**Compact covered linear stage, 100 mm stroke**

**Who needs it and why**
- Machine builders buy a ready-made axis from us and fit it into their own handling, dispensing and inspection machines.
- They choose the motor, so we sell the stage without one.

**What it must do**
- Stroke 100 mm, speed up to 500 mm/s.
- Carry 30 kg lying, or 15 kg upright.
- Position within 0.05 mm over the stroke, reversals included.
- Survive a 1 N m motor stalled against either end of travel.

**What it must fit**
- NEMA 23 motors: 47.14 mm hole square, pilot 38.1 x 1.6 mm, shaft 6.35 mm.
- NEMA 17 motors: 31 mm hole square, pilot 22 x 2 mm, shaft 5 mm.
- Motor shafts up to 24 mm long, speeds up to 3,000 rpm.
- Customers' tool plates: six M4 screws at 25 mm pitch, in two rows 60 mm apart.
- The machine's frame: fastened from below, anywhere along the stage, with 6 mm slot nuts for 20-series profile.
- Customers' limit switches: M3 screws, adjustable along one side.

**Limits**
- At most 250 mm long, 80 mm wide and 80 mm high, without motor.
- At most 1.6 kg, without motor.

**Surroundings and care**
- Indoors, at room temperature. Dust falls from above and must stay off the moving parts.
- The cover comes off by hand for greasing, but stays on if someone lifts the stage and its motor by it.
- The customer supplies the brake, drive electronics, switches and guarding.

**Business**
- 1,000 a year. Longer strokes will follow and should share tooling.
- A mid-priced product: cost matters, but not ahead of accuracy.

# The design

**What the loads ask of the drive**

Lying, the stage carries 30 × 9.81 = 294 N. Upright, it lifts 147 N. The same 147 N accelerates 30 kg at 4.9 m/s², so reaching 500 mm/s takes 26 mm, which suits a 100 mm stroke.

A belt is cheap and fast. But on a 20-tooth pulley of 3 mm pitch it moves 60 mm a turn, and 1 N m then pulls only 2π × 1 / 0.06 = 105 N. A plain lead screw has play and heats up at 3,000 rpm. I choose a rolled ball screw. With 5 mm lead it would need 6,000 rpm for 500 mm/s, so the lead is 10 mm, on a 16 mm screw.

At 90% efficiency, lifting 15 kg takes 147 × 0.010 / (2π × 0.9) = 0.26 N m. A stalled 1 N m motor thrusts with 565 N, and that sizes the load path.

**One rail under the screw**

Two rails beside the screw would resist tilting well. But two 27 mm guide blocks and a 28 mm nut make 82 mm before any clearance, over the 80 mm limit. One 12 mm rail with a long block goes under the screw instead. With the whole payload over one row of tool holes, the roll moment is 294 × 0.03 = 8.8 N m. I expect the block's catalogue rating to be about 38 N m.

The heights stack up from the rail seat at 11.5 mm. The guide adds 13, and the carriage has a 2 mm floor under its screw heads. The nut's underside is at 28, so the axis is at 42 mm. A 57 mm motor then clears the machine's bed by 13.5 mm.

**Getting the load out past the cover**

A slot in the roof would let the carriage out, but also let dust in, and a sealing strip drags and wears. So the roof stays closed and the carriage leaves at the sides. It folds over the base's 2 mm walls, passes under the cover's lips and rises outside as two wings. The wing tops are 2.5 mm above the cover and carry the tool holes, 60 mm apart.

The price is a web only 2.9 mm thick between wall and lip. With all 294 N on one wing, it bends at 294 × 9 / (60 × 2.9² / 6) = 31 MPa, plus 2 MPa of tension. That is low for 6063-T6.

**A short nut and a short stage**

A flanged nut of this size is about 48 mm across and won't pass between walls 33 mm apart. A cylindrical nut, 28 × 45 mm, sits inside the 60 mm carriage. A key stops it turning, and a loose 3 mm steel flange clamps it against a shoulder. The nut stands 0.5 mm proud of the recess floor, so the flange presses on the nut and not on the carriage.

The length adds up as two 8 mm end plates, 103 mm of travel, 60 of carriage, 7.5 of bearing plate and a 33.5 mm coupling bay: 220 mm.

**Thrust in a thin plate**

The screw is held axially at the motor end. A pair of single-row angular contact bearings of size 7000 would be 16 mm thick and 26 mm across. One double-row bearing, 10 × 19 × 7 mm, is enough: 565 N of thrust counts as about 0.76 × 565 = 430 N, against a static rating near 1.4 kN, to be confirmed with the supplier. A threaded ring clamps its outer ring. A spacer and a self-locking nut clamp the inner one.

Two lugs on the bearing plate sit 0.04 mm tight in slots in the base's walls, close to screw height. They pass thrust both ways. About 3 mm of height bears on each 2 mm wall, so the pressure is 565 / (2 × 2 × 3) = 47 MPa.

Two M3 screws from below hold the plate's foot. They stand on the centre lines of the frame slots, where their heads pass the mouths; M4 heads would need counterbores that cut into the slots' lips. At worst the carriage stalls upright with 15 kg on it, and leans on the plate only with its keel's edge, 19.5 mm from the screw's axis. The lugs are 30 mm from the foot, so the foot must hold (565 + 147) × 19.5 / 30 = 463 N. With some 2 kN of preload in each screw, friction holds 2 × 2,000 × 0.15 = 600 N.

At the idler end the bearing's outer ring slides in its seat, with 0.6 mm of room for length errors and warming.

**Two motor sizes on one face**

The motor plate has a shallow square pocket for NEMA 17 and stepped round bores for both pilots. Each pilot engages by 0.8 mm. A NEMA 23 screws on from outside. A NEMA 17 is screwed on from inside, so the plate must come off for it; two dowels put it back in line.

The coupling is a rigid clamp type. It adds little wind-up, but makes alignment matter. It is therefore clamped before a NEMA 23's screws are tightened, so that the shaft centres the motor. For NEMA 17 it comes bored 5 mm.

**A cover without screws**

A 0.4 mm barb along each lip snaps under ears on the idler plate and the bearing plate. Two pins in the motor plate carry the roof's free end. I estimate 70 N to free the idler end and 110 N at the bearing plate, against about 20 N for stage and motor.

**How the pieces are made**

Base, cover and carriage are constant sections in 6063-T6, so they are extruded. A thousand bases use 204 m a year, and the same dies serve longer strokes. Seats, lug slots, holes and the carriage's tool face are then milled. Idler, motor and bearing plates are milled from 6061-T6 flat bar. The retainer and spacer are turned, the nut flange is laser cut and the nut bar is sawn. Screw, guide, bearings, coupling, locknut and fasteners are bought.

No cable or hose moves with the carriage. The motor stands still, and switches mount on four M3 nuts held captive in a side slot.

**Order of assembly and service**

The dowels, nut bar and switch nuts go into the base first, then the rail, pushed against one flank of its seat. Block and carriage follow. The carriage's screws go in through its top, past the empty nut bore. The bearing plate is pressed in from above, centred with a dial gauge and screwed from below.

The screw enters from the idler end with its nut, and is locked at the motor end. Then come the flange screws, coupling, end plates and cover. For greasing, a tool plate that spans the cover comes off first, then the cover. Removing the carriage means drawing the screw first.

**Against the brief**

Stroke: met, 100 mm with 1.5 mm spare at each end. Speed: to be tested. The lead gives 500 mm/s at 3,000 rpm, but the supplier must confirm that the nut may run that fast. Lifting 15 kg at that speed takes 82 W at the shaft, plus the preloaded nut's drag, more than many steppers give, so the customer must choose the motor for it.

Payload: to be tested. Guide and web pass by the sums above, but beside the nut bore the carriage's walls are only 1.45 mm thick, and their bending with all the load on one wing must be worked out before release. Upright, the moment on the guide also grows with how far the load stands out, so the largest reach must be calculated too. The load can drive the screw backwards, so an upright axis needs a motor with a brake.

Accuracy: to be tested. With 0.02 of play in the nut, 0.011 in the bearing and a lead error of 0.017, the sum would be 0.048 mm, and 2 K more in 100 mm of screw would take up the rest. So the nut is preloaded with oversize balls, which adds drag but brings the sum to 0.028 mm. That leaves 0.022 mm for warming and motor error. C7 allows 0.05 mm in any 300 mm, so the order also limits the lead error to 0.017 over the stroke, which the supplier must still guarantee.

Stalled motor: to be tested. Bearing and idler plate pass by calculation, but the coupling is unproven, and the lugs' 47 MPa leaves out the pressure of their press fit, which has yet to be added. The idler plate is held by two low screws. At worst the carriage stalls upright against it too, and leans on it only with its top edge, 56.8 mm above the edge on which the plate tilts. The screws are 9.1 mm above that edge, so they see 712 × 56.8 / (2 × 9.1) = 2,220 N each, against some 4 kN of preload. A crash is another matter: 30 kg at 500 mm/s holds 3.75 J, and the stops have no buffers. The controller must brake within the stroke and home slowly. The carriage closes on both plates, so the customer's guarding must cover those gaps. Whether the coupling's single M3 screw per shaft holds 1 N m is to be tested.

Motors: both sizes fit, with holes 47.14 and 31 mm square, pilot bores of 38.15 and 22.02 mm, and 24 mm shafts at least 0.8 mm clear of the screw's end. Only pilot and dowels align a NEMA 17, so its offset at the rigid coupling still needs a tolerance sum. Tool holes: met, six M4 at 25 mm pitch in two rows 60 mm apart. The motor plate is 7.5 mm higher than the tool face, so a tool may overhang the carriage by less than 41 mm on that side. Switch slot: met, its M3 nuts slide along the base's side. Frame slots: met, with 6.2 mm mouths along all 204 mm of the base. Their lips are whole from end to end, under the bearing plate too. The end plates close the slots, so frame nuts must be the swing-in type.

Size: met, 220 × 68 × 70 mm against 250 × 80 × 80. Mass: met at an estimated 1.4 kg against 1.6.

Dust: to be tested. Lips and walls overlap by 2.5 mm, which shields against falling dust but does not seal, least of all upright. If dust gets through, the lips need brush strips. Cover forces: to be tested. Longer strokes: met for tooling; each length needs its own check of screw whip. Cost: not costed, for want of quotes at 1,000 a year; centring the bearing plate by gauge is the assembly step I would most like to lose.

design.py (build123d, millimetres) builds the pieces and their assembly, and ends with product, the parts list, where each made piece names the folder of its shop programs. Its other words: bodies: what moves as one, the first standing still; joins: how the copies of a body hold; joints: a tree, each at 0 in the pose drawn; stops: copies that meet at the end of a range; couples: gears, screws, belts and cables; order: each copy with the way it comes from, and how far; show: about six seconds of the product at work; stands: false if it is held, hung or bolted down; mounted: what a wall, door or bench holds; carries: the load of its use; yearly: how many are made in a year; spec: the ratings, loads, sizes and flows of such a product; tools: tool points with their payload; unit: two parts of one bought reducer or screw.

FILE: design.py
"""Covered ball screw stage: 16 x 10 screw over one MGN12 rail, 100 mm stroke, sold without a motor."""

from math import cos, radians, sin, sqrt, tan

from build123d import *


# x runs from the idler end of the base toward the motor; heights are from the underside.
AXIS_Z = 42
STROKE, OVERTRAVEL = 100, 1.5  # at each end, between the rated stroke and the stop
TRAVEL = STROKE + 2 * OVERTRAVEL
CARRIAGE_L = 60
POSITION = 55  # carriage from its stop at the idler plate
EDGE = 0.4  # chamfer on outer edges
LEAD_IN = 0.3  # chamfer on bores and holes
TIP_R = 0.4  # least corner of an extrusion

# Screws, by thread diameter (ISO 4762, ISO 273)
M3, M4 = 3, 4
PITCH = {M3: 0.5, M4: 0.7}
CLEAR = {M3: 3.4, M4: 4.5}
HEAD_D = {M3: 5.5, M4: 7}
KEY = {M3: 2.5, M4: 3}
COUNTERBORE = {M3: 6.5, M4: 7.5}
SLOT_NUT_AF, SLOT_NUT_H = 5.5, 2.4  # ISO 4032 M3

# Guide: MGN12 rail and MGN12H block
RAIL_W, RAIL_H, RAIL_L, RAIL_X = 12, 8, 160, 2
RAIL_PITCH, RAIL_HOLES, RAIL_FIRST = 25, 6, 19
RAIL_HOLE_D, RAIL_BORE_D, RAIL_BORE_DEPTH = 3.5, 6, 4.5
RACE_Z, RACE_R, GUIDE_PLAY = 5.6, 1.2, 0.03
BLOCK_W, BLOCK_L, BLOCK_H, BLOCK_RISE, BLOCK_GAP = 27, 32.4, 13, 3, 0.4
BLOCK_SQUARE, BLOCK_THREAD = 20, 3.5
CAP_L, SEAL_L, CAP_INSET = 5.3, 1.2, 0.3
RAIL_SCREW_L, BLOCK_SCREW_L = 8, 5

# Base
BASE_L, BASE_W, LEDGE_Z = 204, 44, 25
CHANNEL_W, WALL_T, WALL_TOP = 33, 2, 43
FLOOR_Z, FLOOR_W = 13, 27  # beside the seat it stands above the rail's chamfers, and locates the rail
SEAT_Z = 11.5  # milled seat of rail and bearing plate
SEAT_PLAY = 0.3  # rail and block bear with their datum sides on the -y flanks of their seats; the other flanks stand clear
RAIL_SEAT_W, SEAT_Y = RAIL_W + SEAT_PLAY, SEAT_PLAY / 2
PLATE_SEAT_L, PLATE_SEAT_W, SEAT_R = 18, 28, 4.5  # its flanks locate the bearing plate in line with the rail
NUT_SLOT_W, NUT_SLOT_MOUTH = 5.7, 3.4  # side slots for ISO 4032 M3 nuts
SIDE_SLOT_Z, SIDE_SLOT_LIP, SIDE_SLOT_DEPTH = 19.5, 1.2, 3.9
NUT_BAR_W, NUT_BAR_T = 6, 3  # spreads the pull of the rail screws along the slot's lips
RAIL_SLOT_W, RAIL_SLOT_LIP, RAIL_SLOT_DEPTH = NUT_BAR_W + 0.5, 1.5, 5.2  # below the seat
# T-slots for the 6 mm slot nuts of 20-series profiles
FOOT_SLOT_Y, FOOT_SLOT_W, FOOT_SLOT_MOUTH, FOOT_SLOT_LIP, FOOT_SLOT_DEPTH = 10, 10.2, 6.2, 1.8, 5.3
END_SCREWS = [(-16, 9.5), (16, 9.5)]
END_SCREW_L, END_THREAD, END_BORE_DEPTH = 12, 11, 4.2
END_BORE_D = 8
PORT_D = M4 - PITCH[M4]
DOWELS = [(-18.5, 3.5), (18.5, 3.5)]  # they set each end plate on the screw's axis
DOWEL_D, DOWEL_L, DOWEL_DEPTH = 3, 8, 4.5  # ISO 2338 m6
DOWEL_PRESS_D, DOWEL_SLIP_D = 2.98, 3.01  # reamed: tight in the base, a slip fit in the plates
DOWEL_DRILL_D, REAM_SHORT = 2.8, 0.5  # the reamer stops short of the drilled depth

# Cover
COVER_W, COVER_TOP, COVER_H, COVER_T, COVER_R = 50, 60, 19.5, 1.2, 1.8
COVER_PLAY = 0.3
RIB_Y, RIB_Z = 22, 54.5  # inner corner of the two corner ribs
COVER_FOOT = COVER_TOP - COVER_H
SADDLE_W, SADDLE_TOP = COVER_W - 2 * COVER_T, COVER_TOP - COVER_T  # the cover sits on idler plate and bearing plate
EAR_Z, EAR_R, NOTCH_Y, NOTCH_Z, INNER_R = WALL_TOP + 0.5, 0.5, 20.5, 53, 1.6
# A barb along each lip snaps under the ears of both saddles; the roof bows to let the lips spread.
# The extruder sizes the lips to +0/-0.2 across, so that they always grip.
# The idler end goes on with 40 N and comes off with 70 N; at the bearing plate these are 65 N and 110 N.
BARB, BARB_RAMP, BARB_FLANK = 0.4, 15, 30  # height; angles of lead-in and holding flank
BARB_RELIEF_Y = 21.5  # floor of the groove under the idler plate's ears, deep and wide enough for a 3 mm cutter
COVER_PINS = [(side * 9, SADDLE_TOP - DOWEL_D / 2) for side in (-1, 1)]  # carry the roof at the motor plate
COVER_PIN_L, COVER_PIN_DEPTH = 6, 3.5  # ISO 2338 m6

# End plates
PLATE_T, IDLER_RIM, IDLER_EYE_D = 8, 1.5, 13
MOTOR_W, MOTOR_H, MOTOR_R = 56, 70, 4
NEMA23_SQUARE, NEMA23_PILOT_D = 47.14, 38.15  # NEMA 23, pilot 38.1 x 1.6
NEMA17_SQUARE, NEMA17_PILOT_D = 31, 22.02  # NEMA 17, pilot 22 x 2
NEMA17_POCKET, NEMA17_POCKET_R = 42.6, 4.5
NEMA23_DEPTH, NEMA17_DEPTH, PILOT_EDGE = 1.8, 0.7, 0.1
NEMA17_BORE_D, NEMA17_BORE_DEPTH = 6, 3.2  # a NEMA 17 is screwed on from inside (M3 x 8) while the plate is off its dowels
COVER_X = IDLER_RIM - PLATE_T + COVER_PLAY
COVER_L = BASE_L - COVER_PLAY - COVER_X

# Idler bearing: 6900
BEARING_BORE, BEARING_D, BEARING_W, INNER_RING_D, SHIELD_D = 10, 22, 6, 13.8, 19
BEARING_SEAT_D = BEARING_D + 0.01  # H7
IDLER_SEAT_DEPTH = BEARING_W + 0.6  # the outer ring floats, for length errors and as the screw warms

# Fixed bearing: 3800, two angular contact rows back to back. Class C2 has 0.011 of end play at most.
# A stalled 1 N m motor thrusts with 565 N, which counts as 430 N against its static rating of 1.4 kN.
FIXED_D, FIXED_W, FIXED_INNER_D = 19, 7, 13
FIXED_SEAT_D, ABUTMENT_D, LIP_T = FIXED_D + 0.01, 17, 1  # H7; the lip bears on the outer ring only
SUPPORT_X, SUPPORT_T, SUPPORT_W = TRAVEL + CARRIAGE_L, 7.5, CHANNEL_W - 0.8  # bearing plate
SUPPORT_MIDDLE = SUPPORT_X + SUPPORT_T / 2
BEARING_X = SUPPORT_X + SUPPORT_T - LIP_T - FIXED_W
SUPPORT_FOOT_PLAY = 0.08  # the widest milled foot enters the narrowest seat
SUPPORT_FOOT_W, FLARE_Z, FLARE_R = PLATE_SEAT_W - SUPPORT_FOOT_PLAY, (15, 19), 6.5  # the foot fits its seat, and flares to the tongue
LUG_Y, LUG_Z = 19, 39.5  # two lugs pass the thrust into the walls at the height of the screw
LUG_SLOT_W, LUG_SLOT_Z = SUPPORT_T - 0.04, 38.2  # tight, so that each lug bears both ways with no play
SUPPORT_SCREW_Y, SUPPORT_SCREW_L, SUPPORT_THREAD = FOOT_SLOT_Y, 10, 8.5
SUPPORT_BORE_D = 6  # cutter and heads pass the mouths of the T-slots, and leave their lips whole
SUPPORT_SCREW_Z = FOOT_SLOT_DEPTH + M3  # heads lie above the T-slots
RETAINER_D, RETAINER_PITCH, RETAINER_T, RETAINER_EDGE = 20, 1, 3.5, 0.6  # M20 x 1 ring that clamps the outer ring
RETAINER_AF, RETAINER_BORE = 14.1, 14.25  # for a 14 mm hex key
RETAINER_X, RETAINER_THREAD = BEARING_X - RETAINER_T, RETAINER_T + 1.5 * RETAINER_PITCH
BOSS_D, BOSS_H = 23.5, SUPPORT_X - RETAINER_X
BOSS_TOP = SUPPORT_T + BOSS_H
SPACER_D, SPACER_BORE, SPACER_L = 12.8, 10.1, 1.5
LOCKNUT_D, LOCKNUT_FACE_D, LOCKNUT_L, LOCKNUT_PITCH, LOCKNUT_SLOT = 18, 13.5, 5.2, 0.75, (1.8, 3)  # FU00, self-locking
LOCKNUT_X = BEARING_X + FIXED_W + SPACER_L

# Ball screw 16 x 10, right-handed, two starts: 500 mm/s at 3000 rpm; its stations are in the product's x
SCREW_D, LEAD, STARTS, ROOT_D, GROOVE_R = 16, 10, 2, 13.2, 1.65
GROOVE_PITCH = LEAD / STARTS
FURROW_R, FURROW_DEPTH = 0.4, 0.2
SHOULDER_D, TRACK = 12.5, (1, RETAINER_X - 0.5)  # beyond the ball track, shoulders bear on the inner rings only
IDLER_JOURNAL_D = 10.01  # m5
INPUT_D, INPUT_X, INPUT_END = 8, 178, 186.5  # leaves room for a motor shaft 24.5 long
CENTRE_HOLE_D = 3
LOCK_THREAD = (BEARING_X + FIXED_W, INPUT_X)  # M10 x 0.75

# Ball nut: the cylindrical type with a keyway; each start has one circuit, returned lengthwise between two end deflectors
NUT_D, NUT_L = 27.98, 45  # 28 g6
LEAD_ERROR = 0.017  # the most over the stroke; C7 alone allows 0.05 in any 300
NUT_BORE = SCREW_D + 0.1
NUT_KEY_W, NUT_KEY_L, NUT_KEY_DEPTH = 5, 20, 3  # DIN 6885 A, in a P9 keyway
WIPER_D, WIPER_L, WIPER_RIM = 22, 3, 0.6
DEFLECTOR_W, DEFLECTOR_L, DEFLECTOR_R = 7, 6, 13.3
RETURN_D, RETURN_R = 3.3, 11.4
DEFLECTORS = [(along, k * 360 / STARTS) for along in (WIPER_L, NUT_L - WIPER_L - DEFLECTOR_L) for k in range(STARTS)]
FLANGE_W, FLANGE_H, FLANGE_T, FLANGE_R, FLANGE_BORE = 31, 28, 3, 3, 18  # a loose flange clamps the nut against the carriage's shoulder
FLANGE_GRID, NUT_SCREW_L, NUT_THREAD = (25, 22), 10, 7.7

# Carriage
CARRIAGE_W, WING_T, WING_TOP, WING_FOOT = 68, 8, 62.5, 34.5
DECK_Z, DECK_W, DECK_R, SHOULDER_Z, LIP_SLOT_Z = 57.5, 29, 8, 50.5, 39
RUN_GAP = 1  # to the walls of the base and the barbs of the cover
BODY_W = SADDLE_W - 2 * (BARB + RUN_GAP)
KEEL_W, KEEL_Z, BLOCK_SEAT_W = CHANNEL_W - 2 * RUN_GAP, 22.5, BLOCK_W + SEAT_PLAY  # the keel reaches past the block's chamfers, and locates the carriage
BLOCK_TOP = SEAT_Z + BLOCK_H
BLOCK_SCREW_Z = BLOCK_TOP + 2  # heads lie below the nut
NUT_SEAT_D = 28.1  # 0.06 a side takes up the tolerances of the guide
RECESS_GAP, RECESS_DEPTH, NIP = 0.3, 7, 0.5  # even the shortest nut stands proud of the recess, so that the flange bears on it
NUT_SEAT_EDGE = 0.2  # under the recess's roof; the nut's own chamfer leads it in
THROAT_D = 25  # behind the nut's shoulder; it passes over the bearing plate's boss
KEYWAY_W, KEYWAY_R = NUT_KEY_W + 0.2, 16.3  # extruded, below the axis
TOOL_PITCH, TOOL_ROWS, TOOL_THREAD = 25, 60, 10
CARRIAGE_X = POSITION + CARRIAGE_L / 2
NUT_X = POSITION + RECESS_DEPTH - NIP

# Coupling: it is clamped before a NEMA 23's screws are tightened, so that the shaft centres the motor within its pilot's play
COUPLING_D, COUPLING_L, COUPLING_SLIT, COUPLING_TURN = 20, 25, 0.8, -20
MOTOR_SHAFT_D = 6.35  # NEMA 23; to order, the same coupling comes bored 5 (NEMA 17) or 8
COUPLING_X = INPUT_X + COUPLING_L / 2
CLAMP_PITCH, CLAMP_Y, CLAMP_SEAT, CLAMP_BORE_D, CLAMP_SCREW_L = 12.5, 6.5, 2.5, 6, 8
SENSOR_NUTS = [9 + 8.5 * k for k in range(4)]

BOTTOM = (Align.CENTER, Align.CENTER, Align.MIN)


def mirrored(half):
    """A whole outline from the corners (y, z, radius) of its right half."""
    return half + [(-y, z, r) for y, z, r in reversed(half)]


def grid(across, up, centre=(0, 0)):
    """The four corners of a hole pattern."""
    return [(centre[0] + u * across / 2, centre[1] + v * up / 2) for u, v in ((-1, -1), (1, -1), (1, 1), (-1, 1))]


def drill_depth(d, thread):
    """Full-diameter depth of the tap drill under a blind thread."""
    return thread + 2 * PITCH[d]


RAIL_SCREWS = [RAIL_X + RAIL_FIRST + k * RAIL_PITCH for k in range(RAIL_HOLES)]
BLOCK_SCREWS = grid(BLOCK_SQUARE, BLOCK_SQUARE)
NUT_SCREWS = grid(*FLANGE_GRID)
SUPPORT_SCREWS = [(SUPPORT_MIDDLE, side * SUPPORT_SCREW_Y) for side in (-1, 1)]
TOOL_HOLES = [(side * k * TOOL_PITCH, side * TOOL_ROWS / 2) for side in (1, -1) for k in (-1, 0, 1)]
CLAMP_SCREWS = [(side * CLAMP_PITCH / 2, CLAMP_Y) for side in (-1, 1)]
NEMA23_HOLES = grid(NEMA23_SQUARE, NEMA23_SQUARE, (0, AXIS_Z))
NEMA17_HOLES = grid(NEMA17_SQUARE, NEMA17_SQUARE, (0, AXIS_Z))


def base_outline():
    """U-channel with two T-slots below, one in each side and one under the rail."""
    side, inner, wall = BASE_W / 2, CHANNEL_W / 2, CHANNEL_W / 2 + WALL_T

    def t_slot(mouth, width, lip, depth):
        half = [(mouth / 2, 0), (mouth / 2, lip), (width / 2, lip), (width / 2, depth)]
        return [(-u, v) for u, v in half] + half[::-1]

    foot = t_slot(FOOT_SLOT_MOUTH, FOOT_SLOT_W, FOOT_SLOT_LIP, FOOT_SLOT_DEPTH)
    flank = t_slot(NUT_SLOT_MOUTH, NUT_SLOT_W, SIDE_SLOT_LIP, SIDE_SLOT_DEPTH)
    skim = FLOOR_Z - SEAT_Z
    rail = t_slot(NUT_SLOT_MOUTH, RAIL_SLOT_W, RAIL_SLOT_LIP + skim, RAIL_SLOT_DEPTH + skim)[:4]
    return mirrored([
        *[(FOOT_SLOT_Y + u, v, TIP_R) for u, v in foot], (side, 0, 1),
        *[(side - v, SIDE_SLOT_Z + u, TIP_R) for u, v in flank], (side, LEDGE_Z, 0.8), (wall, LEDGE_Z, 1.5),
        (wall, WALL_TOP, 0.9), (inner, WALL_TOP, 0.9), (inner, FLOOR_Z + inner - FLOOR_W / 2, 1), (FLOOR_W / 2, FLOOR_Z, TIP_R),
        *[(-u, FLOOR_Z - v, TIP_R) for u, v in rail]])


def cover_outline():
    """Channel with a rib in each corner and a barb inside each lip."""
    outer, inner = COVER_W / 2, SADDLE_W / 2
    root = EAR_Z + EAR_R * (1 - tan(radians(BARB_FLANK / 2)))  # the flank lies on the ear's corner, and holds the roof down
    crest = root - BARB / tan(radians(BARB_FLANK))
    mouth = inner - BARB + (crest - COVER_FOOT) * tan(radians(BARB_RAMP))
    return mirrored([
        (RIB_Y, SADDLE_TOP, 0.6), (RIB_Y, RIB_Z, 1), (inner, RIB_Z, 0.6),
        (inner, root, TIP_R), (inner - BARB, crest, TIP_R), (mouth, COVER_FOOT, TIP_R),
        (outer, COVER_FOOT, TIP_R), (outer, COVER_TOP, COVER_R)])


def carriage_outline(stock=0):
    """Keel in the channel, folded over the walls and under the cover's lips to two wings; stock is left on the wings' tops."""
    keel, web, wing, side = KEEL_W / 2, CHANNEL_W / 2 + WALL_T + RUN_GAP, CARRIAGE_W / 2 - WING_T, CARRIAGE_W / 2
    arch, top, bevel = WALL_TOP + RUN_GAP, WING_TOP + stock, EDGE + stock
    return mirrored([
        (keel, KEEL_Z, 0.5), (keel, arch, 1.5), (web, arch, 1.5), (web, WING_FOOT, 0.5), (side, WING_FOOT, 0.5),
        (side, top - bevel, 0), (side - bevel, top, 0), (wing + bevel, top, 0), (wing, top - bevel, 0),
        (wing, LIP_SLOT_Z, 1), (BODY_W / 2, LIP_SLOT_Z, 1), (BODY_W / 2, SHOULDER_Z, 1), (DECK_W / 2, DECK_Z, DECK_R)])


# The right half of the cover's saddle, notched for the rib.
EAR = (SADDLE_W / 2, EAR_Z, EAR_R)
NOTCH = [(SADDLE_W / 2, NOTCH_Z, EAR_R), (NOTCH_Y, NOTCH_Z, INNER_R), (NOTCH_Y, SADDLE_TOP, 1)]
LIP_STEP = [(COVER_W / 2, COVER_FOOT - COVER_PLAY, 0.5), (BARB_RELIEF_Y, COVER_FOOT - COVER_PLAY, INNER_R), (BARB_RELIEF_Y, EAR_Z, INNER_R), EAR]
LUG = [(SUPPORT_W / 2, LUG_Z, INNER_R), (LUG_Y, LUG_Z, 0.5), (LUG_Y, EAR_Z, INNER_R), EAR]
FOOT = [(SUPPORT_FOOT_W / 2, SEAT_Z, 0.5), (SUPPORT_FOOT_W / 2, FLARE_Z[0], FLARE_R), (SUPPORT_W / 2, FLARE_Z[1], 1)]


def idler_outline():
    """The idler plate behind its rim: full width below the cover, a saddle inside it."""
    return mirrored([(COVER_W / 2, 0, COVER_R), *LIP_STEP, *NOTCH])


def support_outline():
    """The bearing plate: a tongue that stands in the channel, a lug in each wall, and a saddle above."""
    return mirrored([*FOOT, *LUG, *NOTCH])


def profile(outline, plane=Plane.XY):
    """A sketch from corners with their radii."""
    with BuildSketch(plane) as sketch:
        Polygon(*[(u, v) for u, v, _ in outline], align=None)
        for radius in sorted({r for _, _, r in outline if r}):
            corners = [Vector(u, v) for u, v, r in outline if r == radius]
            fillet([v for v in sketch.vertices() if any((Vector(v) - c).length < 1e-6 for c in corners)], radius)
    return sketch.sketch


def hole_form(*steps, lead=LEAD_IN, exit_lead=0):
    """The room of a stepped hole down -Z: (diameter, depth) from the mouth inward, chamfered at its mouths."""
    corners, top = [(0, 0), (steps[0][0] / 2 + lead, 0)], lead
    for d, depth in steps:
        corners += [(d / 2, -top), (d / 2, -depth)]
        top = depth
    if exit_lead:
        corners[-1:] = [(d / 2, exit_lead - top), (d / 2 + exit_lead, -top)]
    return turned(list(dict.fromkeys(corners)) + [(0, -top)])


def tapped_form(d, thread):
    """The room of a blind tapped hole."""
    return hole_form((d, thread), (d - PITCH[d], drill_depth(d, thread)))


def reamed_form(d, depth):
    """The room of a blind hole that is reamed for a dowel."""
    return hole_form((d, depth), (DOWEL_DRILL_D, depth + REAM_SHORT))


def turned(corners):
    """A solid of revolution about Z from corners (radius, z)."""
    with BuildPart() as solid:
        with BuildSketch(Plane.XZ):
            Polygon(*corners, align=None)
        revolve(axis=Axis.Z)
    return solid.part


def facing(way, x, y=0, z=0):
    """A place whose own Z points along +x (way 1) or -x (way -1), and whose own Y points up."""
    return Location(Plane((x, y, z), x_dir=(0, way, 0), z_dir=(way, 0, 0)))


# ---------------------------------------------------------------- made pieces

def make_base():
    with BuildPart() as base:
        extrude(profile(base_outline(), Plane.YZ), BASE_L, dir=(1, 0, 0))
        with BuildSketch(Plane.YZ):  # screw ports
            with Locations(*END_SCREWS):
                Circle(PORT_D / 2)
        extrude(amount=BASE_L, mode=Mode.SUBTRACT)
        with BuildSketch(Plane.XY.offset(SEAT_Z)):  # one level for rail and bearing plate
            with Locations((0, SEAT_Y)):
                Rectangle(BASE_L, RAIL_SEAT_W, align=(Align.MIN, Align.CENTER))
            with Locations((SUPPORT_MIDDLE, 0)):
                RectangleRounded(PLATE_SEAT_L, PLATE_SEAT_W, SEAT_R)
        extrude(amount=WALL_TOP - SEAT_Z, mode=Mode.SUBTRACT)
        with Locations((SUPPORT_MIDDLE, 0, LUG_SLOT_Z)):  # slots for the bearing plate's lugs
            Box(LUG_SLOT_W, BASE_W, WALL_TOP, align=BOTTOM, mode=Mode.SUBTRACT)
        for end in (facing(-1, 0), facing(1, BASE_L)):
            with Locations(end):
                with Locations(*END_SCREWS):
                    add(hole_form((M4, END_THREAD)), mode=Mode.SUBTRACT)
                with Locations(*DOWELS):
                    add(hole_form((DOWEL_PRESS_D, DOWEL_DEPTH)), mode=Mode.SUBTRACT)
        with BuildSketch():  # screws of the bearing plate
            with Locations(*SUPPORT_SCREWS):
                Circle(SUPPORT_BORE_D / 2)
        extrude(amount=SUPPORT_SCREW_Z, mode=Mode.SUBTRACT)
        with Locations(*SUPPORT_SCREWS):
            Cylinder(CLEAR[M3] / 2, SEAT_Z, align=BOTTOM, mode=Mode.SUBTRACT)
    return base.part


def make_cover():
    with BuildPart() as cover:
        extrude(profile(cover_outline(), Plane.YZ), COVER_L, dir=(1, 0, 0))
    return cover.part


def make_carriage():
    half = CARRIAGE_L / 2
    with BuildPart() as carriage:
        extrude(profile(carriage_outline(), Plane.YZ), half, both=True)
        chamfer(carriage.edges().filter_by(Plane.YZ), LEAD_IN)
        with BuildSketch(Plane.YZ):  # keyway
            with Locations((0, AXIS_Z)):
                RectangleRounded(KEYWAY_W, KEYWAY_R, TIP_R, align=(Align.CENTER, Align.MAX))
        extrude(amount=half, both=True, mode=Mode.SUBTRACT)
        with BuildSketch(Plane.YZ.offset(-half)):  # recess for the nut's flange
            with Locations((0, AXIS_Z + FLANGE_H / 2 + RECESS_GAP)):
                RectangleRounded(FLANGE_W + 2 * RECESS_GAP, AXIS_Z, FLANGE_R + RECESS_GAP, align=(Align.CENTER, Align.MAX))
        extrude(amount=RECESS_DEPTH, mode=Mode.SUBTRACT)
        with Locations(facing(-1, RECESS_DEPTH - half, 0, AXIS_Z)):
            add(hole_form((NUT_SEAT_D, NUT_L - NIP), (THROAT_D, CARRIAGE_L - RECESS_DEPTH), lead=NUT_SEAT_EDGE, exit_lead=LEAD_IN), mode=Mode.SUBTRACT)
            with Locations(*NUT_SCREWS):
                add(tapped_form(M3, NUT_THREAD), mode=Mode.SUBTRACT)
        with Locations(*[(x, y, DECK_Z) for x, y in BLOCK_SCREWS]):
            add(hole_form((COUNTERBORE[M3], DECK_Z - BLOCK_SCREW_Z), (CLEAR[M3], DECK_Z - KEEL_Z)), mode=Mode.SUBTRACT)
        with Locations(*[(x, y, WING_TOP) for x, y in TOOL_HOLES]):
            add(tapped_form(M4, TOOL_THREAD), mode=Mode.SUBTRACT)
        with Locations((0, SEAT_Y)):  # seat of the guide block
            Box(CARRIAGE_L, BLOCK_SEAT_W, BLOCK_TOP, align=BOTTOM, mode=Mode.SUBTRACT)
    return carriage.part


def make_idler_plate():
    """Inner face on z = 0, outer face up."""
    with BuildPart() as plate:
        extrude(profile(idler_outline()), PLATE_T - IDLER_RIM, dir=(0, 0, 1))
        with BuildSketch(Plane.XY.offset(PLATE_T - IDLER_RIM)):  # the rim shuts the cover in
            RectangleRounded(COVER_W, COVER_TOP, COVER_R, align=(Align.CENTER, Align.MIN))
        extrude(amount=IDLER_RIM)
        levels = plate.edges().group_by(Axis.Z)
        chamfer(levels[0] + levels[-1], EDGE)
        with Locations(Location((0, AXIS_Z, 0), (180, 0, 0))):
            add(hole_form((BEARING_SEAT_D, IDLER_SEAT_DEPTH), (IDLER_EYE_D, PLATE_T), exit_lead=LEAD_IN), mode=Mode.SUBTRACT)
        with Locations(*[Location((y, z, 0), (180, 0, 0)) for y, z in DOWELS]):
            add(reamed_form(DOWEL_SLIP_D, DOWEL_DEPTH), mode=Mode.SUBTRACT)
        with Locations(*[(y, z, PLATE_T) for y, z in END_SCREWS]):
            add(hole_form((END_BORE_D, END_BORE_DEPTH), (CLEAR[M4], PLATE_T)), mode=Mode.SUBTRACT)
    return plate.part


def make_motor_plate():
    """Inner face on z = 0, motor face up."""
    pocket_floor, pilot_floor = PLATE_T - NEMA17_DEPTH, PLATE_T - NEMA23_DEPTH
    with BuildPart() as plate:
        with BuildSketch():
            RectangleRounded(MOTOR_W, MOTOR_H, MOTOR_R, align=(Align.CENTER, Align.MIN))
        extrude(amount=PLATE_T)
        chamfer(plate.edges().filter_by(Plane.XY), EDGE)
        with BuildSketch(Plane.XY.offset(pocket_floor)):
            with Locations((0, AXIS_Z)):
                RectangleRounded(NEMA17_POCKET, NEMA17_POCKET, NEMA17_POCKET_R)
        extrude(amount=NEMA17_DEPTH, mode=Mode.SUBTRACT)
        with Locations((0, AXIS_Z, pocket_floor)):
            add(hole_form((NEMA23_PILOT_D, pocket_floor - pilot_floor), lead=PILOT_EDGE), mode=Mode.SUBTRACT)
        with Locations((0, AXIS_Z, pilot_floor)):
            add(hole_form((NEMA17_PILOT_D, pilot_floor), lead=PILOT_EDGE, exit_lead=LEAD_IN), mode=Mode.SUBTRACT)
        with Locations(*[(y, z, PLATE_T) for y, z in NEMA23_HOLES]):
            add(hole_form((M4, PLATE_T), exit_lead=LEAD_IN), mode=Mode.SUBTRACT)
        with Locations(*[Location((y, z, 0), (180, 0, 0)) for y, z in NEMA17_HOLES]):
            add(hole_form((NEMA17_BORE_D, NEMA17_BORE_DEPTH), (CLEAR[M3], pocket_floor), lead=0, exit_lead=LEAD_IN), mode=Mode.SUBTRACT)
        with Locations(*[Location((y, z, 0), (180, 0, 0)) for y, z in COVER_PINS]):
            add(reamed_form(DOWEL_PRESS_D, COVER_PIN_DEPTH), mode=Mode.SUBTRACT)
        with Locations(*[Location((y, z, 0), (180, 0, 0)) for y, z in DOWELS]):
            add(reamed_form(DOWEL_SLIP_D, DOWEL_DEPTH), mode=Mode.SUBTRACT)
        with Locations(*[(y, z, PLATE_T) for y, z in END_SCREWS]):
            add(hole_form((END_BORE_D, END_BORE_DEPTH), (CLEAR[M4], PLATE_T)), mode=Mode.SUBTRACT)
    return plate.part


def make_bearing_plate():
    """Coupling side on z = 0, the seat opens upward, toward the carriage."""
    with BuildPart() as plate:
        extrude(profile(support_outline()), SUPPORT_T, dir=(0, 0, 1))
        chamfer(plate.edges().filter_by(Plane.XY), EDGE)
        with Locations((0, AXIS_Z, SUPPORT_T)):
            Cylinder(BOSS_D / 2, BOSS_H, align=BOTTOM)
        chamfer(plate.edges().group_by(Axis.Z)[-1], LEAD_IN)
        with Locations((0, AXIS_Z, BOSS_TOP)):
            add(hole_form((RETAINER_D, RETAINER_THREAD), (FIXED_SEAT_D, BOSS_TOP - LIP_T), (ABUTMENT_D, BOSS_TOP), exit_lead=LEAD_IN), mode=Mode.SUBTRACT)
        with Locations(*[Location((y, SEAT_Z, SUPPORT_T / 2), (90, 0, 0)) for _, y in SUPPORT_SCREWS]):
            add(tapped_form(M3, SUPPORT_THREAD), mode=Mode.SUBTRACT)
    return plate.part


def make_bearing_retainer():
    """A threaded ring with a hexagon through it; its top bears on the outer ring."""
    with BuildPart() as retainer:
        Cylinder(RETAINER_D / 2, RETAINER_T, align=BOTTOM)
        chamfer(retainer.edges().group_by(Axis.Z)[-1], RETAINER_EDGE)
        Hole(RETAINER_BORE / 2)
        with BuildSketch():
            RegularPolygon(RETAINER_AF / 2, 6, major_radius=False)
        extrude(amount=RETAINER_T, mode=Mode.SUBTRACT)
    return retainer.part


def make_nut_flange():
    with BuildPart() as flange:
        with BuildSketch():
            RectangleRounded(FLANGE_W, FLANGE_H, FLANGE_R)
            Circle(FLANGE_BORE / 2, mode=Mode.SUBTRACT)
            with Locations(*NUT_SCREWS):
                Circle(CLEAR[M3] / 2, mode=Mode.SUBTRACT)
        extrude(amount=FLANGE_T)
    return flange.part


def make_nut_bar():
    with BuildPart() as bar:
        with BuildSketch(Plane.YZ):
            RectangleRounded(NUT_BAR_W, NUT_BAR_T, TIP_R)
        extrude(amount=RAIL_L)
        with Locations(*[(x - RAIL_X, 0) for x in RAIL_SCREWS]):
            Hole(M3 / 2)
    return bar.part


def make_spacer():
    with BuildPart() as spacer:
        Cylinder(SPACER_D / 2, SPACER_L, align=BOTTOM)
        Hole(SPACER_BORE / 2)
    return spacer.part


# ---------------------------------------------------------------- bought units

def make_ball_screw():
    """Along Z, with z as the product's x."""
    (start, end), lead_in = TRACK, 0.5
    crest, shoulder, journal, idler, tip = SCREW_D / 2, SHOULDER_D / 2, BEARING_BORE / 2, IDLER_JOURNAL_D / 2, INPUT_D / 2
    with BuildPart() as groove:  # one turn of the ball track, and of the furrow that rolling leaves in the crest
        for root, r, z in ((ROOT_D / 2, GROOVE_R, 0), (crest - FURROW_DEPTH, FURROW_R, GROOVE_PITCH / 2)):
            with BuildLine() as path:
                Helix(LEAD, LEAD, root + r, center=(0, 0, z))
            with BuildSketch(Plane.XZ):
                with Locations((root + r, z)):
                    Circle(r)
            sweep(path=path.line, is_frenet=True)
    with BuildPart() as screw:
        with Locations((0, 0, start)):
            Cylinder(crest, end - start, align=BOTTOM, rotation=(0, 0, 90))
        for k in range(-STARTS - 1, int(end / GROOVE_PITCH) + 1):
            add(Pos(0, 0, k * GROOVE_PITCH) * groove.part, mode=Mode.SUBTRACT, clean=False)
        add(turned([(0, CENTRE_HOLE_D * cos(radians(30)) - BEARING_W), (CENTRE_HOLE_D / 2, -BEARING_W), (idler - lead_in, -BEARING_W),
                    (idler, lead_in - BEARING_W), (idler, 0), (shoulder, 0), (shoulder, start), (0, start)]), clean=False)
        add(turned([(0, end), (shoulder, end), (shoulder, BEARING_X), (journal, BEARING_X), (journal, LOCK_THREAD[1] - lead_in),
                    (journal - lead_in, LOCK_THREAD[1]), (tip, LOCK_THREAD[1]), (tip, INPUT_END - lead_in), (tip - lead_in, INPUT_END), (0, INPUT_END)]), clean=False)
    return screw.part


def make_ball_nut():
    """Along Z from its end, the keyway toward -Y."""
    with BuildPart() as nut:
        Cylinder(NUT_D / 2, NUT_L, align=BOTTOM)
        chamfer(nut.edges().filter_by(GeomType.CIRCLE), LEAD_IN)
        Hole(NUT_BORE / 2)
        with BuildSketch(Plane.XZ.offset(NUT_D / 2)):
            with Locations((0, NUT_L / 2)):
                SlotOverall(NUT_KEY_L, NUT_KEY_W, rotation=90)
        extrude(amount=-NUT_KEY_DEPTH, mode=Mode.SUBTRACT)
        with Locations((0, 0, 0), (0, 0, NUT_L - WIPER_L)):
            add(make_nut_wiper(), mode=Mode.SUBTRACT)
        with Locations(*[Location((0, 0, along), angle) for along, angle in DEFLECTORS]):
            add(make_nut_deflector(), mode=Mode.SUBTRACT)
        with Locations((0, 0, NUT_L / 2)):
            with PolarLocations(RETURN_R, STARTS):
                Cylinder(RETURN_D / 2, NUT_L - 2 * WIPER_L - DEFLECTOR_L, mode=Mode.SUBTRACT)
    return nut.part


def make_nut_deflector():
    with BuildPart() as deflector:
        with BuildSketch():
            Circle(DEFLECTOR_R)
            Circle(NUT_BORE / 2, mode=Mode.SUBTRACT)
            Rectangle(NUT_D, DEFLECTOR_W, align=(Align.MIN, Align.CENTER), mode=Mode.INTERSECT)
        extrude(amount=DEFLECTOR_L)
    return deflector.part


def make_nut_wiper():
    with BuildPart() as wiper:
        Cylinder(WIPER_D / 2, WIPER_L, align=BOTTOM)
        with Locations((0, 0, WIPER_L / 2)):  # sits in a groove of the nut
            Cylinder(WIPER_D / 2 + WIPER_RIM, WIPER_L / 3)
        Hole(NUT_BORE / 2)
    return wiper.part


def make_rail():
    with BuildPart() as rail:
        with BuildSketch(Plane.YZ) as section:
            Rectangle(RAIL_W, RAIL_H, align=(Align.CENTER, Align.MIN))
            chamfer(section.vertices(), LEAD_IN)
            with Locations((-RAIL_W / 2, RACE_Z), (RAIL_W / 2, RACE_Z)):
                Circle(RACE_R, mode=Mode.SUBTRACT)
        extrude(amount=RAIL_L)
        with Locations(*[(x - RAIL_X, 0, RAIL_H) for x in RAIL_SCREWS]):
            CounterBoreHole(RAIL_HOLE_D / 2, RAIL_BORE_D / 2, RAIL_BORE_DEPTH)
    return rail.part


def block_section(inset, ball_rows=False):
    """Across the guide block, from the rail's underside."""
    with BuildSketch(Plane.YZ) as section:
        with Locations((0, BLOCK_RISE)):
            RectangleRounded(BLOCK_W - 2 * inset, BLOCK_H - BLOCK_RISE - inset, LEAD_IN, align=(Align.CENTER, Align.MIN))
        Rectangle(RAIL_W + 2 * BLOCK_GAP, 2 * (RAIL_H + BLOCK_GAP), mode=Mode.SUBTRACT)
        if ball_rows:  # each row of balls as one rib
            with Locations(*[(side * (RAIL_W + RACE_R) / 2, RACE_Z) for side in (-1, 1)]):
                SlotCenterToCenter(RACE_R, 2 * (RACE_R - GUIDE_PLAY))
    return section.sketch


def make_guide_block():
    with BuildPart() as block:
        extrude(block_section(0, ball_rows=True), BLOCK_L / 2, both=True)
        with Locations(*[(x, y, BLOCK_H) for x, y in BLOCK_SCREWS]):
            Hole(M3 / 2, BLOCK_THREAD)
    return block.part


def make_block_end_cap():
    with BuildPart() as cap:
        extrude(block_section(CAP_INSET), CAP_L / 2, both=True)
    return cap.part


def make_block_scraper():
    with BuildPart() as scraper:
        extrude(block_section(CAP_INSET, ball_rows=True), SEAL_L / 2, both=True)
    return scraper.part


def make_coupling():
    """Along X about its middle; slit along +Y, and half way through between its two clamps."""
    with BuildPart() as coupling:
        with BuildSketch(Plane.YZ):
            Circle(COUPLING_D / 2)
            Circle(MOTOR_SHAFT_D / 2, mode=Mode.SUBTRACT)
        extrude(amount=COUPLING_L / 2, both=True)
        with BuildSketch(Plane.YZ):
            Circle(INPUT_D / 2)
        extrude(amount=-COUPLING_L / 2, mode=Mode.SUBTRACT)
        ends = coupling.edges().group_by(Axis.X)
        chamfer(ends[0] + ends[-1], EDGE)
        one_side = (Align.CENTER, Align.MIN, Align.CENTER)
        Box(COUPLING_L, COUPLING_D, COUPLING_SLIT, align=one_side, mode=Mode.SUBTRACT)
        Box(COUPLING_SLIT, 2 * COUPLING_D, COUPLING_D, align=BOTTOM, mode=Mode.SUBTRACT)
        with Locations(*CLAMP_SCREWS):
            Hole(M3 / 2)
            Cylinder(CLEAR[M3] / 2, COUPLING_D, align=BOTTOM, mode=Mode.SUBTRACT)
            with Locations((0, 0, CLAMP_SEAT)):
                Cylinder(CLAMP_BORE_D / 2, COUPLING_D, align=BOTTOM, mode=Mode.SUBTRACT)
    return coupling.part


# ---------------------------------------------------------------- standard parts

def make_bearing_outer_ring(outside=BEARING_D, width=BEARING_W, inner_ring=INNER_RING_D, shield=SHIELD_D):
    with BuildPart() as ring:  # with its balls and shields as one solid
        Cylinder(outside / 2, width, align=BOTTOM)
        chamfer(ring.edges().filter_by(GeomType.CIRCLE), LEAD_IN)
        Hole(inner_ring / 2 + GUIDE_PLAY)
        with Locations((0, 0, 0), (0, 0, width)):  # the shields lie below the faces
            Cylinder(shield / 2, 2 * LEAD_IN, mode=Mode.SUBTRACT)
    return ring.part


def make_bearing_inner_ring(outside=INNER_RING_D, width=BEARING_W):
    with BuildPart() as ring:
        Cylinder(outside / 2, width, align=BOTTOM)
        with Locations((0, 0, width)):
            add(hole_form((BEARING_BORE, width), exit_lead=LEAD_IN), mode=Mode.SUBTRACT)
    return ring.part


def make_fixed_bearing_outer_ring():
    return make_bearing_outer_ring(FIXED_D, FIXED_W, FIXED_INNER_D, ABUTMENT_D)


def make_fixed_bearing_inner_ring():
    return make_bearing_inner_ring(FIXED_INNER_D, FIXED_W)


def make_nut_key():
    with BuildPart() as key:
        with BuildSketch():
            SlotOverall(NUT_KEY_L, NUT_KEY_W)
        extrude(amount=NUT_KEY_W)
        chamfer(key.edges().filter_by(Plane.XY), LEAD_IN)
    return key.part


def make_locknut():
    with BuildPart() as nut:  # its friction ring is left out
        add(turned([(0, 0), (LOCKNUT_FACE_D / 2, 0), (LOCKNUT_D / 2, 1.3), (LOCKNUT_D / 2, LOCKNUT_L), (0, LOCKNUT_L)]))
        Hole(BEARING_BORE / 2)
        with PolarLocations(LOCKNUT_D / 2, 4):
            Box(2 * LOCKNUT_SLOT[0], LOCKNUT_SLOT[1], LOCKNUT_L, align=BOTTOM, mode=Mode.SUBTRACT)
    return nut.part


def make_cap_screw(d, length):
    with BuildPart() as screw:
        Cylinder(HEAD_D[d] / 2, d, align=BOTTOM)
        Cylinder(d / 2, length, align=(Align.CENTER, Align.CENTER, Align.MAX))
        ends = screw.edges().group_by(Axis.Z)
        chamfer(ends[0] + ends[-1], d / 10)
        with BuildSketch(Plane.XY.offset(d)):
            RegularPolygon(KEY[d] / 2, 6, major_radius=False)
        extrude(amount=-0.55 * d, mode=Mode.SUBTRACT)
    return screw.part


def make_slot_nut():
    with BuildPart() as nut:
        with BuildSketch():
            RegularPolygon(SLOT_NUT_AF / 2, 6, major_radius=False)
            Circle(M3 / 2, mode=Mode.SUBTRACT)
        extrude(amount=SLOT_NUT_H)
    return nut.part


def make_dowel(length=DOWEL_L):
    with BuildPart() as dowel:
        Cylinder(DOWEL_D / 2, length, align=BOTTOM)
        chamfer(dowel.edges().filter_by(GeomType.CIRCLE), LEAD_IN)
    return dowel.part

if __name__ == "__main__":
    slot_nut, dowel, cover_pin = make_slot_nut(), make_dowel(), make_dowel(COVER_PIN_L)
    end_cap, scraper, wiper, deflector = make_block_end_cap(), make_block_scraper(), make_nut_wiper(), make_nut_deflector()
    end_screw, support_screw = make_cap_screw(M4, END_SCREW_L), make_cap_screw(M3, SUPPORT_SCREW_L)
    rail_screw, block_screw = make_cap_screw(M3, RAIL_SCREW_L), make_cap_screw(M3, BLOCK_SCREW_L)
    nut_screw, clamp_screw = make_cap_screw(M3, NUT_SCREW_L), make_cap_screw(M3, CLAMP_SCREW_L)
    at_nut = facing(1, NUT_X, 0, AXIS_Z)
    at_coupling = Location((COUPLING_X, 0, AXIS_Z), (COUPLING_TURN, 0, 0))
    base_ends = ((-1, 0), (1, BASE_L))
    assembly = Compound(children=[
        Location() * make_base(),  # Base-1
        Location((COVER_X, 0, 0)) * make_cover(),  # Cover-1
        facing(-1, 0) * make_idler_plate(),  # Idler plate-1
        facing(1, BASE_L) * make_motor_plate(),  # Motor plate-1
        *[facing(way, x + way * (PLATE_T - END_BORE_DEPTH), y, z) * end_screw for way, x in base_ends for y, z in END_SCREWS],  # End screw
        *[facing(1, x - DOWEL_L / 2, y, z) * dowel for _, x in base_ends for y, z in DOWELS],  # Dowel
        *[facing(-1, BASE_L + COVER_PIN_DEPTH, y, z) * cover_pin for y, z in COVER_PINS],  # Cover pin
        facing(-1, SUPPORT_X + SUPPORT_T) * make_bearing_plate(),  # Bearing plate-1
        *[Location((x, y, SUPPORT_SCREW_Z), (180, 0, 0)) * support_screw for x, y in SUPPORT_SCREWS],  # Support screw
        facing(1, RETAINER_X, 0, AXIS_Z) * make_bearing_retainer(),  # Bearing retainer-1
        facing(1, BEARING_X, 0, AXIS_Z) * make_fixed_bearing_outer_ring(),  # Fixed bearing outer ring-1
        facing(1, BEARING_X, 0, AXIS_Z) * make_fixed_bearing_inner_ring(),  # Fixed bearing inner ring-1
        facing(1, -BEARING_W, 0, AXIS_Z) * make_bearing_outer_ring(),  # Bearing outer ring-1
        facing(1, -BEARING_W, 0, AXIS_Z) * make_bearing_inner_ring(),  # Bearing inner ring-1
        Location((RAIL_X, 0, SEAT_Z)) * make_rail(),  # Rail-1
        *[Location((x, 0, SEAT_Z + RAIL_H - RAIL_BORE_DEPTH)) * rail_screw for x in RAIL_SCREWS],  # Rail screw
        Location((RAIL_X, 0, SEAT_Z - RAIL_SLOT_LIP - NUT_BAR_T / 2)) * make_nut_bar(),  # Nut bar-1
        *[Location((x, (BASE_W - SIDE_SLOT_LIP - SIDE_SLOT_DEPTH + SLOT_NUT_H) / 2, SIDE_SLOT_Z), (90, 0, 0)) * slot_nut for x in SENSOR_NUTS],  # Sensor nut
        facing(1, 0, 0, AXIS_Z) * make_ball_screw(),  # Ball screw-1
        facing(1, BEARING_X + FIXED_W, 0, AXIS_Z) * make_spacer(),  # Spacer-1
        facing(1, LOCKNUT_X, 0, AXIS_Z) * make_locknut(),  # Locknut-1
        at_coupling * make_coupling(),  # Coupling-1
        *[at_coupling * Location((x, y, CLAMP_SEAT)) * clamp_screw for x, y in CLAMP_SCREWS],  # Clamp screw
        Location((CARRIAGE_X, 0, 0)) * make_carriage(),  # Carriage-1
        Location((CARRIAGE_X, 0, SEAT_Z)) * make_guide_block(),  # Guide block-1
        *[Location((CARRIAGE_X + side * (BLOCK_L + CAP_L) / 2, 0, SEAT_Z)) * end_cap for side in (-1, 1)],  # Block end cap
        *[Location((CARRIAGE_X + side * ((BLOCK_L + SEAL_L) / 2 + CAP_L), 0, SEAT_Z)) * scraper for side in (-1, 1)],  # Block scraper
        *[Location((CARRIAGE_X + x, y, BLOCK_SCREW_Z)) * block_screw for x, y in BLOCK_SCREWS],  # Block screw
        at_nut * make_ball_nut(),  # Ball nut-1
        *[at_nut * Location((0, 0, along)) * wiper for along in (0, NUT_L - WIPER_L)],  # Nut wiper
        *[at_nut * Location((0, 0, along), angle) * deflector for along, angle in DEFLECTORS],  # Nut deflector
        Location((NUT_X + NUT_L / 2, 0, AXIS_Z - NUT_D / 2 + NUT_KEY_DEPTH - NUT_KEY_W)) * make_nut_key(),  # Nut key-1
        facing(-1, NUT_X, 0, AXIS_Z) * make_nut_flange(),  # Nut flange-1
        *[facing(-1, NUT_X - FLANGE_T, y, AXIS_Z + z) * nut_screw for y, z in NUT_SCREWS],  # Flange screw
    ])


def copies(name, count):
    return [f"{name}-{k + 1}" for k in range(count)]


BALL_SCREW = f"ball screw {SCREW_D} x {LEAD} C7 with cylindrical nut {NUT_D:.0f} x {NUT_L}, preloaded with oversize balls, lead error {LEAD_ERROR} at most over {STROKE}, ends machined"
GUIDE = f"linear guide MGN12H, rail {RAIL_L}"
FIXED_BEARING = f"double-row angular contact ball bearing 3800-2Z C2, {BEARING_BORE} x {FIXED_D} x {FIXED_W}"
BLACK, SILVER = "black anodised", "aluminium"
NUT_UNIT = ["Ball nut-1", *copies("Nut wiper", 2), *copies("Nut deflector", len(DEFLECTORS))]
BLOCK_UNIT = ["Guide block-1", *copies("Block end cap", 2), *copies("Block scraper", 2)]
MM_PER_DEGREE = -LEAD / 360
SCREW_RANGE = [(TRAVEL - POSITION) / MM_PER_DEGREE, -POSITION / MM_PER_DEGREE]
UP, DOWN, IDLER_END, MOTOR_END = [0, 0, 1], [0, 0, -1], [-1, 0, 0], [1, 0, 0]

product = {
    "name": "Covered ball screw linear stage, 100 mm stroke",
    "yearly": 1000,
    "pieces": {
        "Base": {"folder": "base", "material": "aluminium 6063-T6", "finish": SILVER},
        "Cover": {"folder": "cover", "material": "aluminium 6063-T6", "finish": SILVER},
        "Carriage": {"folder": "carriage", "material": "aluminium 6063-T6", "finish": BLACK},
        "Idler plate": {"folder": "idler_plate", "material": "aluminium 6061-T6", "finish": BLACK},
        "Motor plate": {"folder": "motor_plate", "material": "aluminium 6061-T6", "finish": BLACK},
        "Bearing plate": {"folder": "bearing_plate", "material": "aluminium 6061-T6", "finish": BLACK,
                          "threads": [{"male": False, "d": RETAINER_D, "pitch": RETAINER_PITCH, "from": [0, AXIS_Z, BOSS_TOP], "to": [0, AXIS_Z, BOSS_TOP - RETAINER_THREAD]}]},
        "Bearing retainer": {"folder": "bearing_retainer", "material": "free-cutting steel 11SMnPb30", "finish": "blackened steel",  # 6 N m, with threadlocker
                             "threads": [{"male": True, "d": RETAINER_D, "pitch": RETAINER_PITCH, "from": [0, 0, 0], "to": [0, 0, RETAINER_T]}]},
        "Nut flange": {"folder": "nut_flange", "material": "structural steel S355", "finish": "blackened steel"},
        "Nut bar": {"folder": "nut_bar", "material": "mild steel S235", "finish": "blackened steel"},
        "Spacer": {"folder": "spacer", "material": "free-cutting steel 11SMnPb30", "finish": "blackened steel"},
        "Ball screw": {"bought": BALL_SCREW, "material": "steel", "finish": "chrome",  # polished steel, not plated
                       "threads": [{"male": True, "d": BEARING_BORE, "pitch": LOCKNUT_PITCH, "from": [0, 0, LOCK_THREAD[0]], "to": [0, 0, LOCK_THREAD[1]]}]},
        "Ball nut": {"bought": BALL_SCREW, "material": "steel", "finish": "steel"},
        "Nut wiper": {"bought": BALL_SCREW, "material": "acetal (POM)", "finish": "white plastic"},
        "Nut deflector": {"bought": BALL_SCREW, "material": "acetal (POM)", "finish": "orange plastic"},
        "Rail": {"bought": GUIDE, "material": "steel", "finish": "steel", "grams": round(0.65 * RAIL_L)},  # 0.65 kg a metre
        "Guide block": {"bought": GUIDE, "material": "steel", "finish": "steel", "grams": 50,
                        "threads": [{"male": False, "d": M3, "pitch": PITCH[M3], "from": [x, y, BLOCK_H], "to": [x, y, BLOCK_H - BLOCK_THREAD]} for x, y in BLOCK_SCREWS]},
        "Block end cap": {"bought": GUIDE, "material": "acetal (POM)", "finish": "green plastic"},
        "Block scraper": {"bought": GUIDE, "material": "rubber NBR", "finish": "black rubber"},
        "Coupling": {"bought": f"rigid clamp coupling D{COUPLING_D} L{COUPLING_L}, bores {INPUT_D} and {MOTOR_SHAFT_D}", "material": "aluminium", "finish": SILVER,
                     "threads": [{"male": False, "d": M3, "pitch": PITCH[M3], "from": [x, y, -COUPLING_SLIT / 2], "to": [x, y, -sqrt(COUPLING_D ** 2 / 4 - y ** 2)]} for x, y in CLAMP_SCREWS]},
        "Locknut": {"bought": "self-locking bearing nut FU00", "material": "steel", "finish": "blackened steel",
                    "threads": [{"male": False, "d": BEARING_BORE, "pitch": LOCKNUT_PITCH, "from": [0, 0, 0], "to": [0, 0, LOCKNUT_L]}]},
        "Fixed bearing outer ring": {"bought": FIXED_BEARING, "material": "steel", "finish": "steel"},
        "Fixed bearing inner ring": {"bought": FIXED_BEARING, "material": "steel", "finish": "steel"},
        "Bearing outer ring": {"bought": "BEARING 6900"},
        "Bearing inner ring": {"bought": "BEARING 6900"},
        # All screws are class 8.8 or better. All but the two clamp screws go in with medium threadlocker.
        "End screw": {"bought": f"ISO4762 M4x{END_SCREW_L}", "finish": "zinc steel"},
        "Support screw": {"bought": f"ISO4762 M3x{SUPPORT_SCREW_L}", "finish": "zinc steel"},
        "Rail screw": {"bought": f"ISO4762 M3x{RAIL_SCREW_L}", "finish": "blackened steel"},
        "Block screw": {"bought": f"ISO4762 M3x{BLOCK_SCREW_L}", "finish": "blackened steel"},
        "Flange screw": {"bought": f"ISO4762 M3x{NUT_SCREW_L}", "finish": "blackened steel"},  # crosswise to 0.6 N m
        "Clamp screw": {"bought": f"ISO4762 M3x{CLAMP_SCREW_L}", "finish": "blackened steel"},
        "Nut key": {"bought": f"parallel key DIN 6885 A {NUT_KEY_W} x {NUT_KEY_W} x {NUT_KEY_L}", "material": "steel", "finish": "steel"},
        "Sensor nut": {"bought": "ISO4032 M3"},
        "Dowel": {"bought": f"ISO2338 {DOWEL_D}x{DOWEL_L}"},
        "Cover pin": {"bought": f"ISO2338 {DOWEL_D}x{COVER_PIN_L}"},
    },
    "bodies": {
        "frame": ["Base-1"],
        "screw": ["Ball screw-1", "Fixed bearing inner ring-1", "Bearing inner ring-1", "Spacer-1", "Locknut-1", "Coupling-1", *copies("Clamp screw", 2)],
        "carriage": ["Carriage-1", *BLOCK_UNIT, *NUT_UNIT, "Nut key-1", "Nut flange-1", *copies("Block screw", 4), *copies("Flange screw", 4)],
    },
    "joins": [
        *[[pin, "Base-1", "press"] for pin in copies("Dowel", 4)],
        *[[pin, "Motor plate-1", "press"] for pin in copies("Cover pin", len(COVER_PINS))],
        ["Cover-1", "Idler plate-1", "snap"],
        ["Cover-1", "Bearing plate-1", "snap"],
        ["Bearing inner ring-1", "Ball screw-1", "press"],
        *[[nut, "Base-1", "rests"] for nut in copies("Sensor nut", len(SENSOR_NUTS))],  # captive, but free to slide along their slot
        ["Coupling-1", "Ball screw-1", "clamp"],
    ],
    "joints": [
        # The load can turn the screw: an upright axis needs a motor with a brake.
        {"name": "travel", "type": "slide", "on": "frame", "moves": "carriage", "at": [CARRIAGE_X, 0, SEAT_Z + RACE_Z], "axis": MOTOR_END, "range": [-POSITION, TRAVEL - POSITION]},
        # The screw has no stop of its own: its turns end where the carriage does.
        {"name": "screw", "type": "hinge", "on": "frame", "moves": "screw", "at": [BEARING_X + FIXED_W / 2, 0, AXIS_Z], "axis": MOTOR_END, "range": SCREW_RANGE},
    ],
    "stops": [  # bare, with no buffers: the controller brakes within the stroke, and homes slowly
        {"joint": "travel", "at": -POSITION, "between": ["Carriage-1", "Idler plate-1"]},
        {"joint": "travel", "at": TRAVEL - POSITION, "between": ["Carriage-1", "Bearing plate-1"]},
    ],
    "couples": [{"follows": "travel", "drive": "screw", "ratio": MM_PER_DEGREE, "between": ["Ball nut-1", "Ball screw-1"], "unit": True}],
    # A bare axis: motor, driver, switches and their cables are the buyer's, so it has no drives.
    "tools": [{"on": "Carriage-1", "at": [CARRIAGE_X, 0, WING_TOP], "payload_kg": 30}],
    # The carriage closes on both plates: the machine that it is built into guards those gaps.
    "carries": [{"on": ["Carriage-1"], "newtons": 294}],
    "stands": False,
    "mounted": ["Base-1"],  # by slot nuts from below
    "order": [
        {"put": ["Base-1"]},
        {"put": ["Dowel-1", "Dowel-2"], "from": IDLER_END, "travel": 15},
        {"put": ["Dowel-3", "Dowel-4"], "from": MOTOR_END, "travel": 15},
        {"put": ["Nut bar-1"], "from": IDLER_END, "travel": 170},
        {"put": copies("Sensor nut", len(SENSOR_NUTS)), "from": IDLER_END, "travel": 50},
        {"put": ["Rail-1"], "from": UP, "travel": 45},
        {"put": copies("Rail screw", RAIL_HOLES), "from": UP, "travel": 45},  # tightened with the rail pushed against the datum flank
        {"put": BLOCK_UNIT, "from": IDLER_END, "travel": 120},
        {"put": ["Carriage-1"], "from": UP, "travel": 35},
        {"put": copies("Block screw", 4), "from": UP, "travel": 50},  # tightened with the carriage's datum flank pushed against the block
        {"group": "fixed support", "steps": [
            {"put": ["Bearing plate-1"]},
            {"put": ["Fixed bearing outer ring-1", "Fixed bearing inner ring-1"], "from": IDLER_END, "travel": 15},
            {"put": ["Bearing retainer-1"], "from": IDLER_END, "travel": 15}]},
        {"put": ["@fixed support"], "from": UP, "travel": 60},  # pressed into the walls' slots until its foot seats
        {"put": copies("Support screw", 2), "from": DOWN, "travel": 30},  # tightened once a dial gauge on the rail's datum side shows the plate centred, within 0.015
        {"group": "screw unit", "steps": [
            {"put": ["Ball screw-1", *NUT_UNIT]},
            {"put": ["Nut key-1"], "from": DOWN, "travel": 10},
            {"put": ["Nut flange-1"], "from": IDLER_END, "travel": 80},
            {"put": ["Bearing outer ring-1", "Bearing inner ring-1"], "from": IDLER_END, "travel": 15}]},
        {"put": ["@screw unit"], "from": IDLER_END, "travel": 205},
        {"put": ["Spacer-1"], "from": MOTOR_END, "travel": 50},
        {"put": ["Locknut-1"], "from": MOTOR_END, "travel": 50},
        {"put": copies("Flange screw", 4), "from": IDLER_END, "travel": 85},  # tightened with the carriage at the bearing plate
        {"put": ["Coupling-1"], "from": MOTOR_END, "travel": 40},
        {"put": copies("Clamp screw", 2), "from": [0, -sin(radians(COUPLING_TURN)), cos(radians(COUPLING_TURN))], "travel": 40},
        {"put": ["Idler plate-1"], "from": IDLER_END, "travel": 25},
        {"put": ["End screw-1", "End screw-2"], "from": IDLER_END, "travel": 25},
        {"group": "motor mount", "steps": [
            {"put": ["Motor plate-1"]},
            {"put": copies("Cover pin", len(COVER_PINS)), "from": IDLER_END, "travel": 10}]},
        {"put": ["@motor mount"], "from": MOTOR_END, "travel": 25},
        {"put": ["End screw-3", "End screw-4"], "from": MOTOR_END, "travel": 25},
        {"put": ["Cover-1"], "from": UP, "travel": 40},
    ],
    "show": [
        {"move": {"screw": (OVERTRAVEL + STROKE - POSITION) / MM_PER_DEGREE}, "seconds": 1.5},
        {"move": {"screw": (OVERTRAVEL - POSITION) / MM_PER_DEGREE}, "seconds": 2.8},
        {"move": {"screw": 0}, "seconds": 1.7},
    ],
    "spec": {
        "size": [BASE_L + 2 * PLATE_T, CARRIAGE_W, MOTOR_H],
        "grams": 1400,
        "mates": [["Motor plate-1", "NEMA 23"], ["Motor plate-1", "NEMA 17"], ["Carriage-1", "M4"]],  # a NEMA 17 takes the coupling bored 5
        "loads": [{"on": "Carriage-1", "newtons": 294, "way": DOWN}, {"joint": "travel", "newtons": 147},  # 30 kg lying, 15 kg upright
                  {"joint": "screw", "newton_metres": 1}],  # the motor stalled against a stop
        "work": [{"drive": "screw", "by": "motor", "out": "travel", "travel": STROKE, "newtons": 147, "rated": 1000}],  # the buyer's 1 N m motor
    },
}
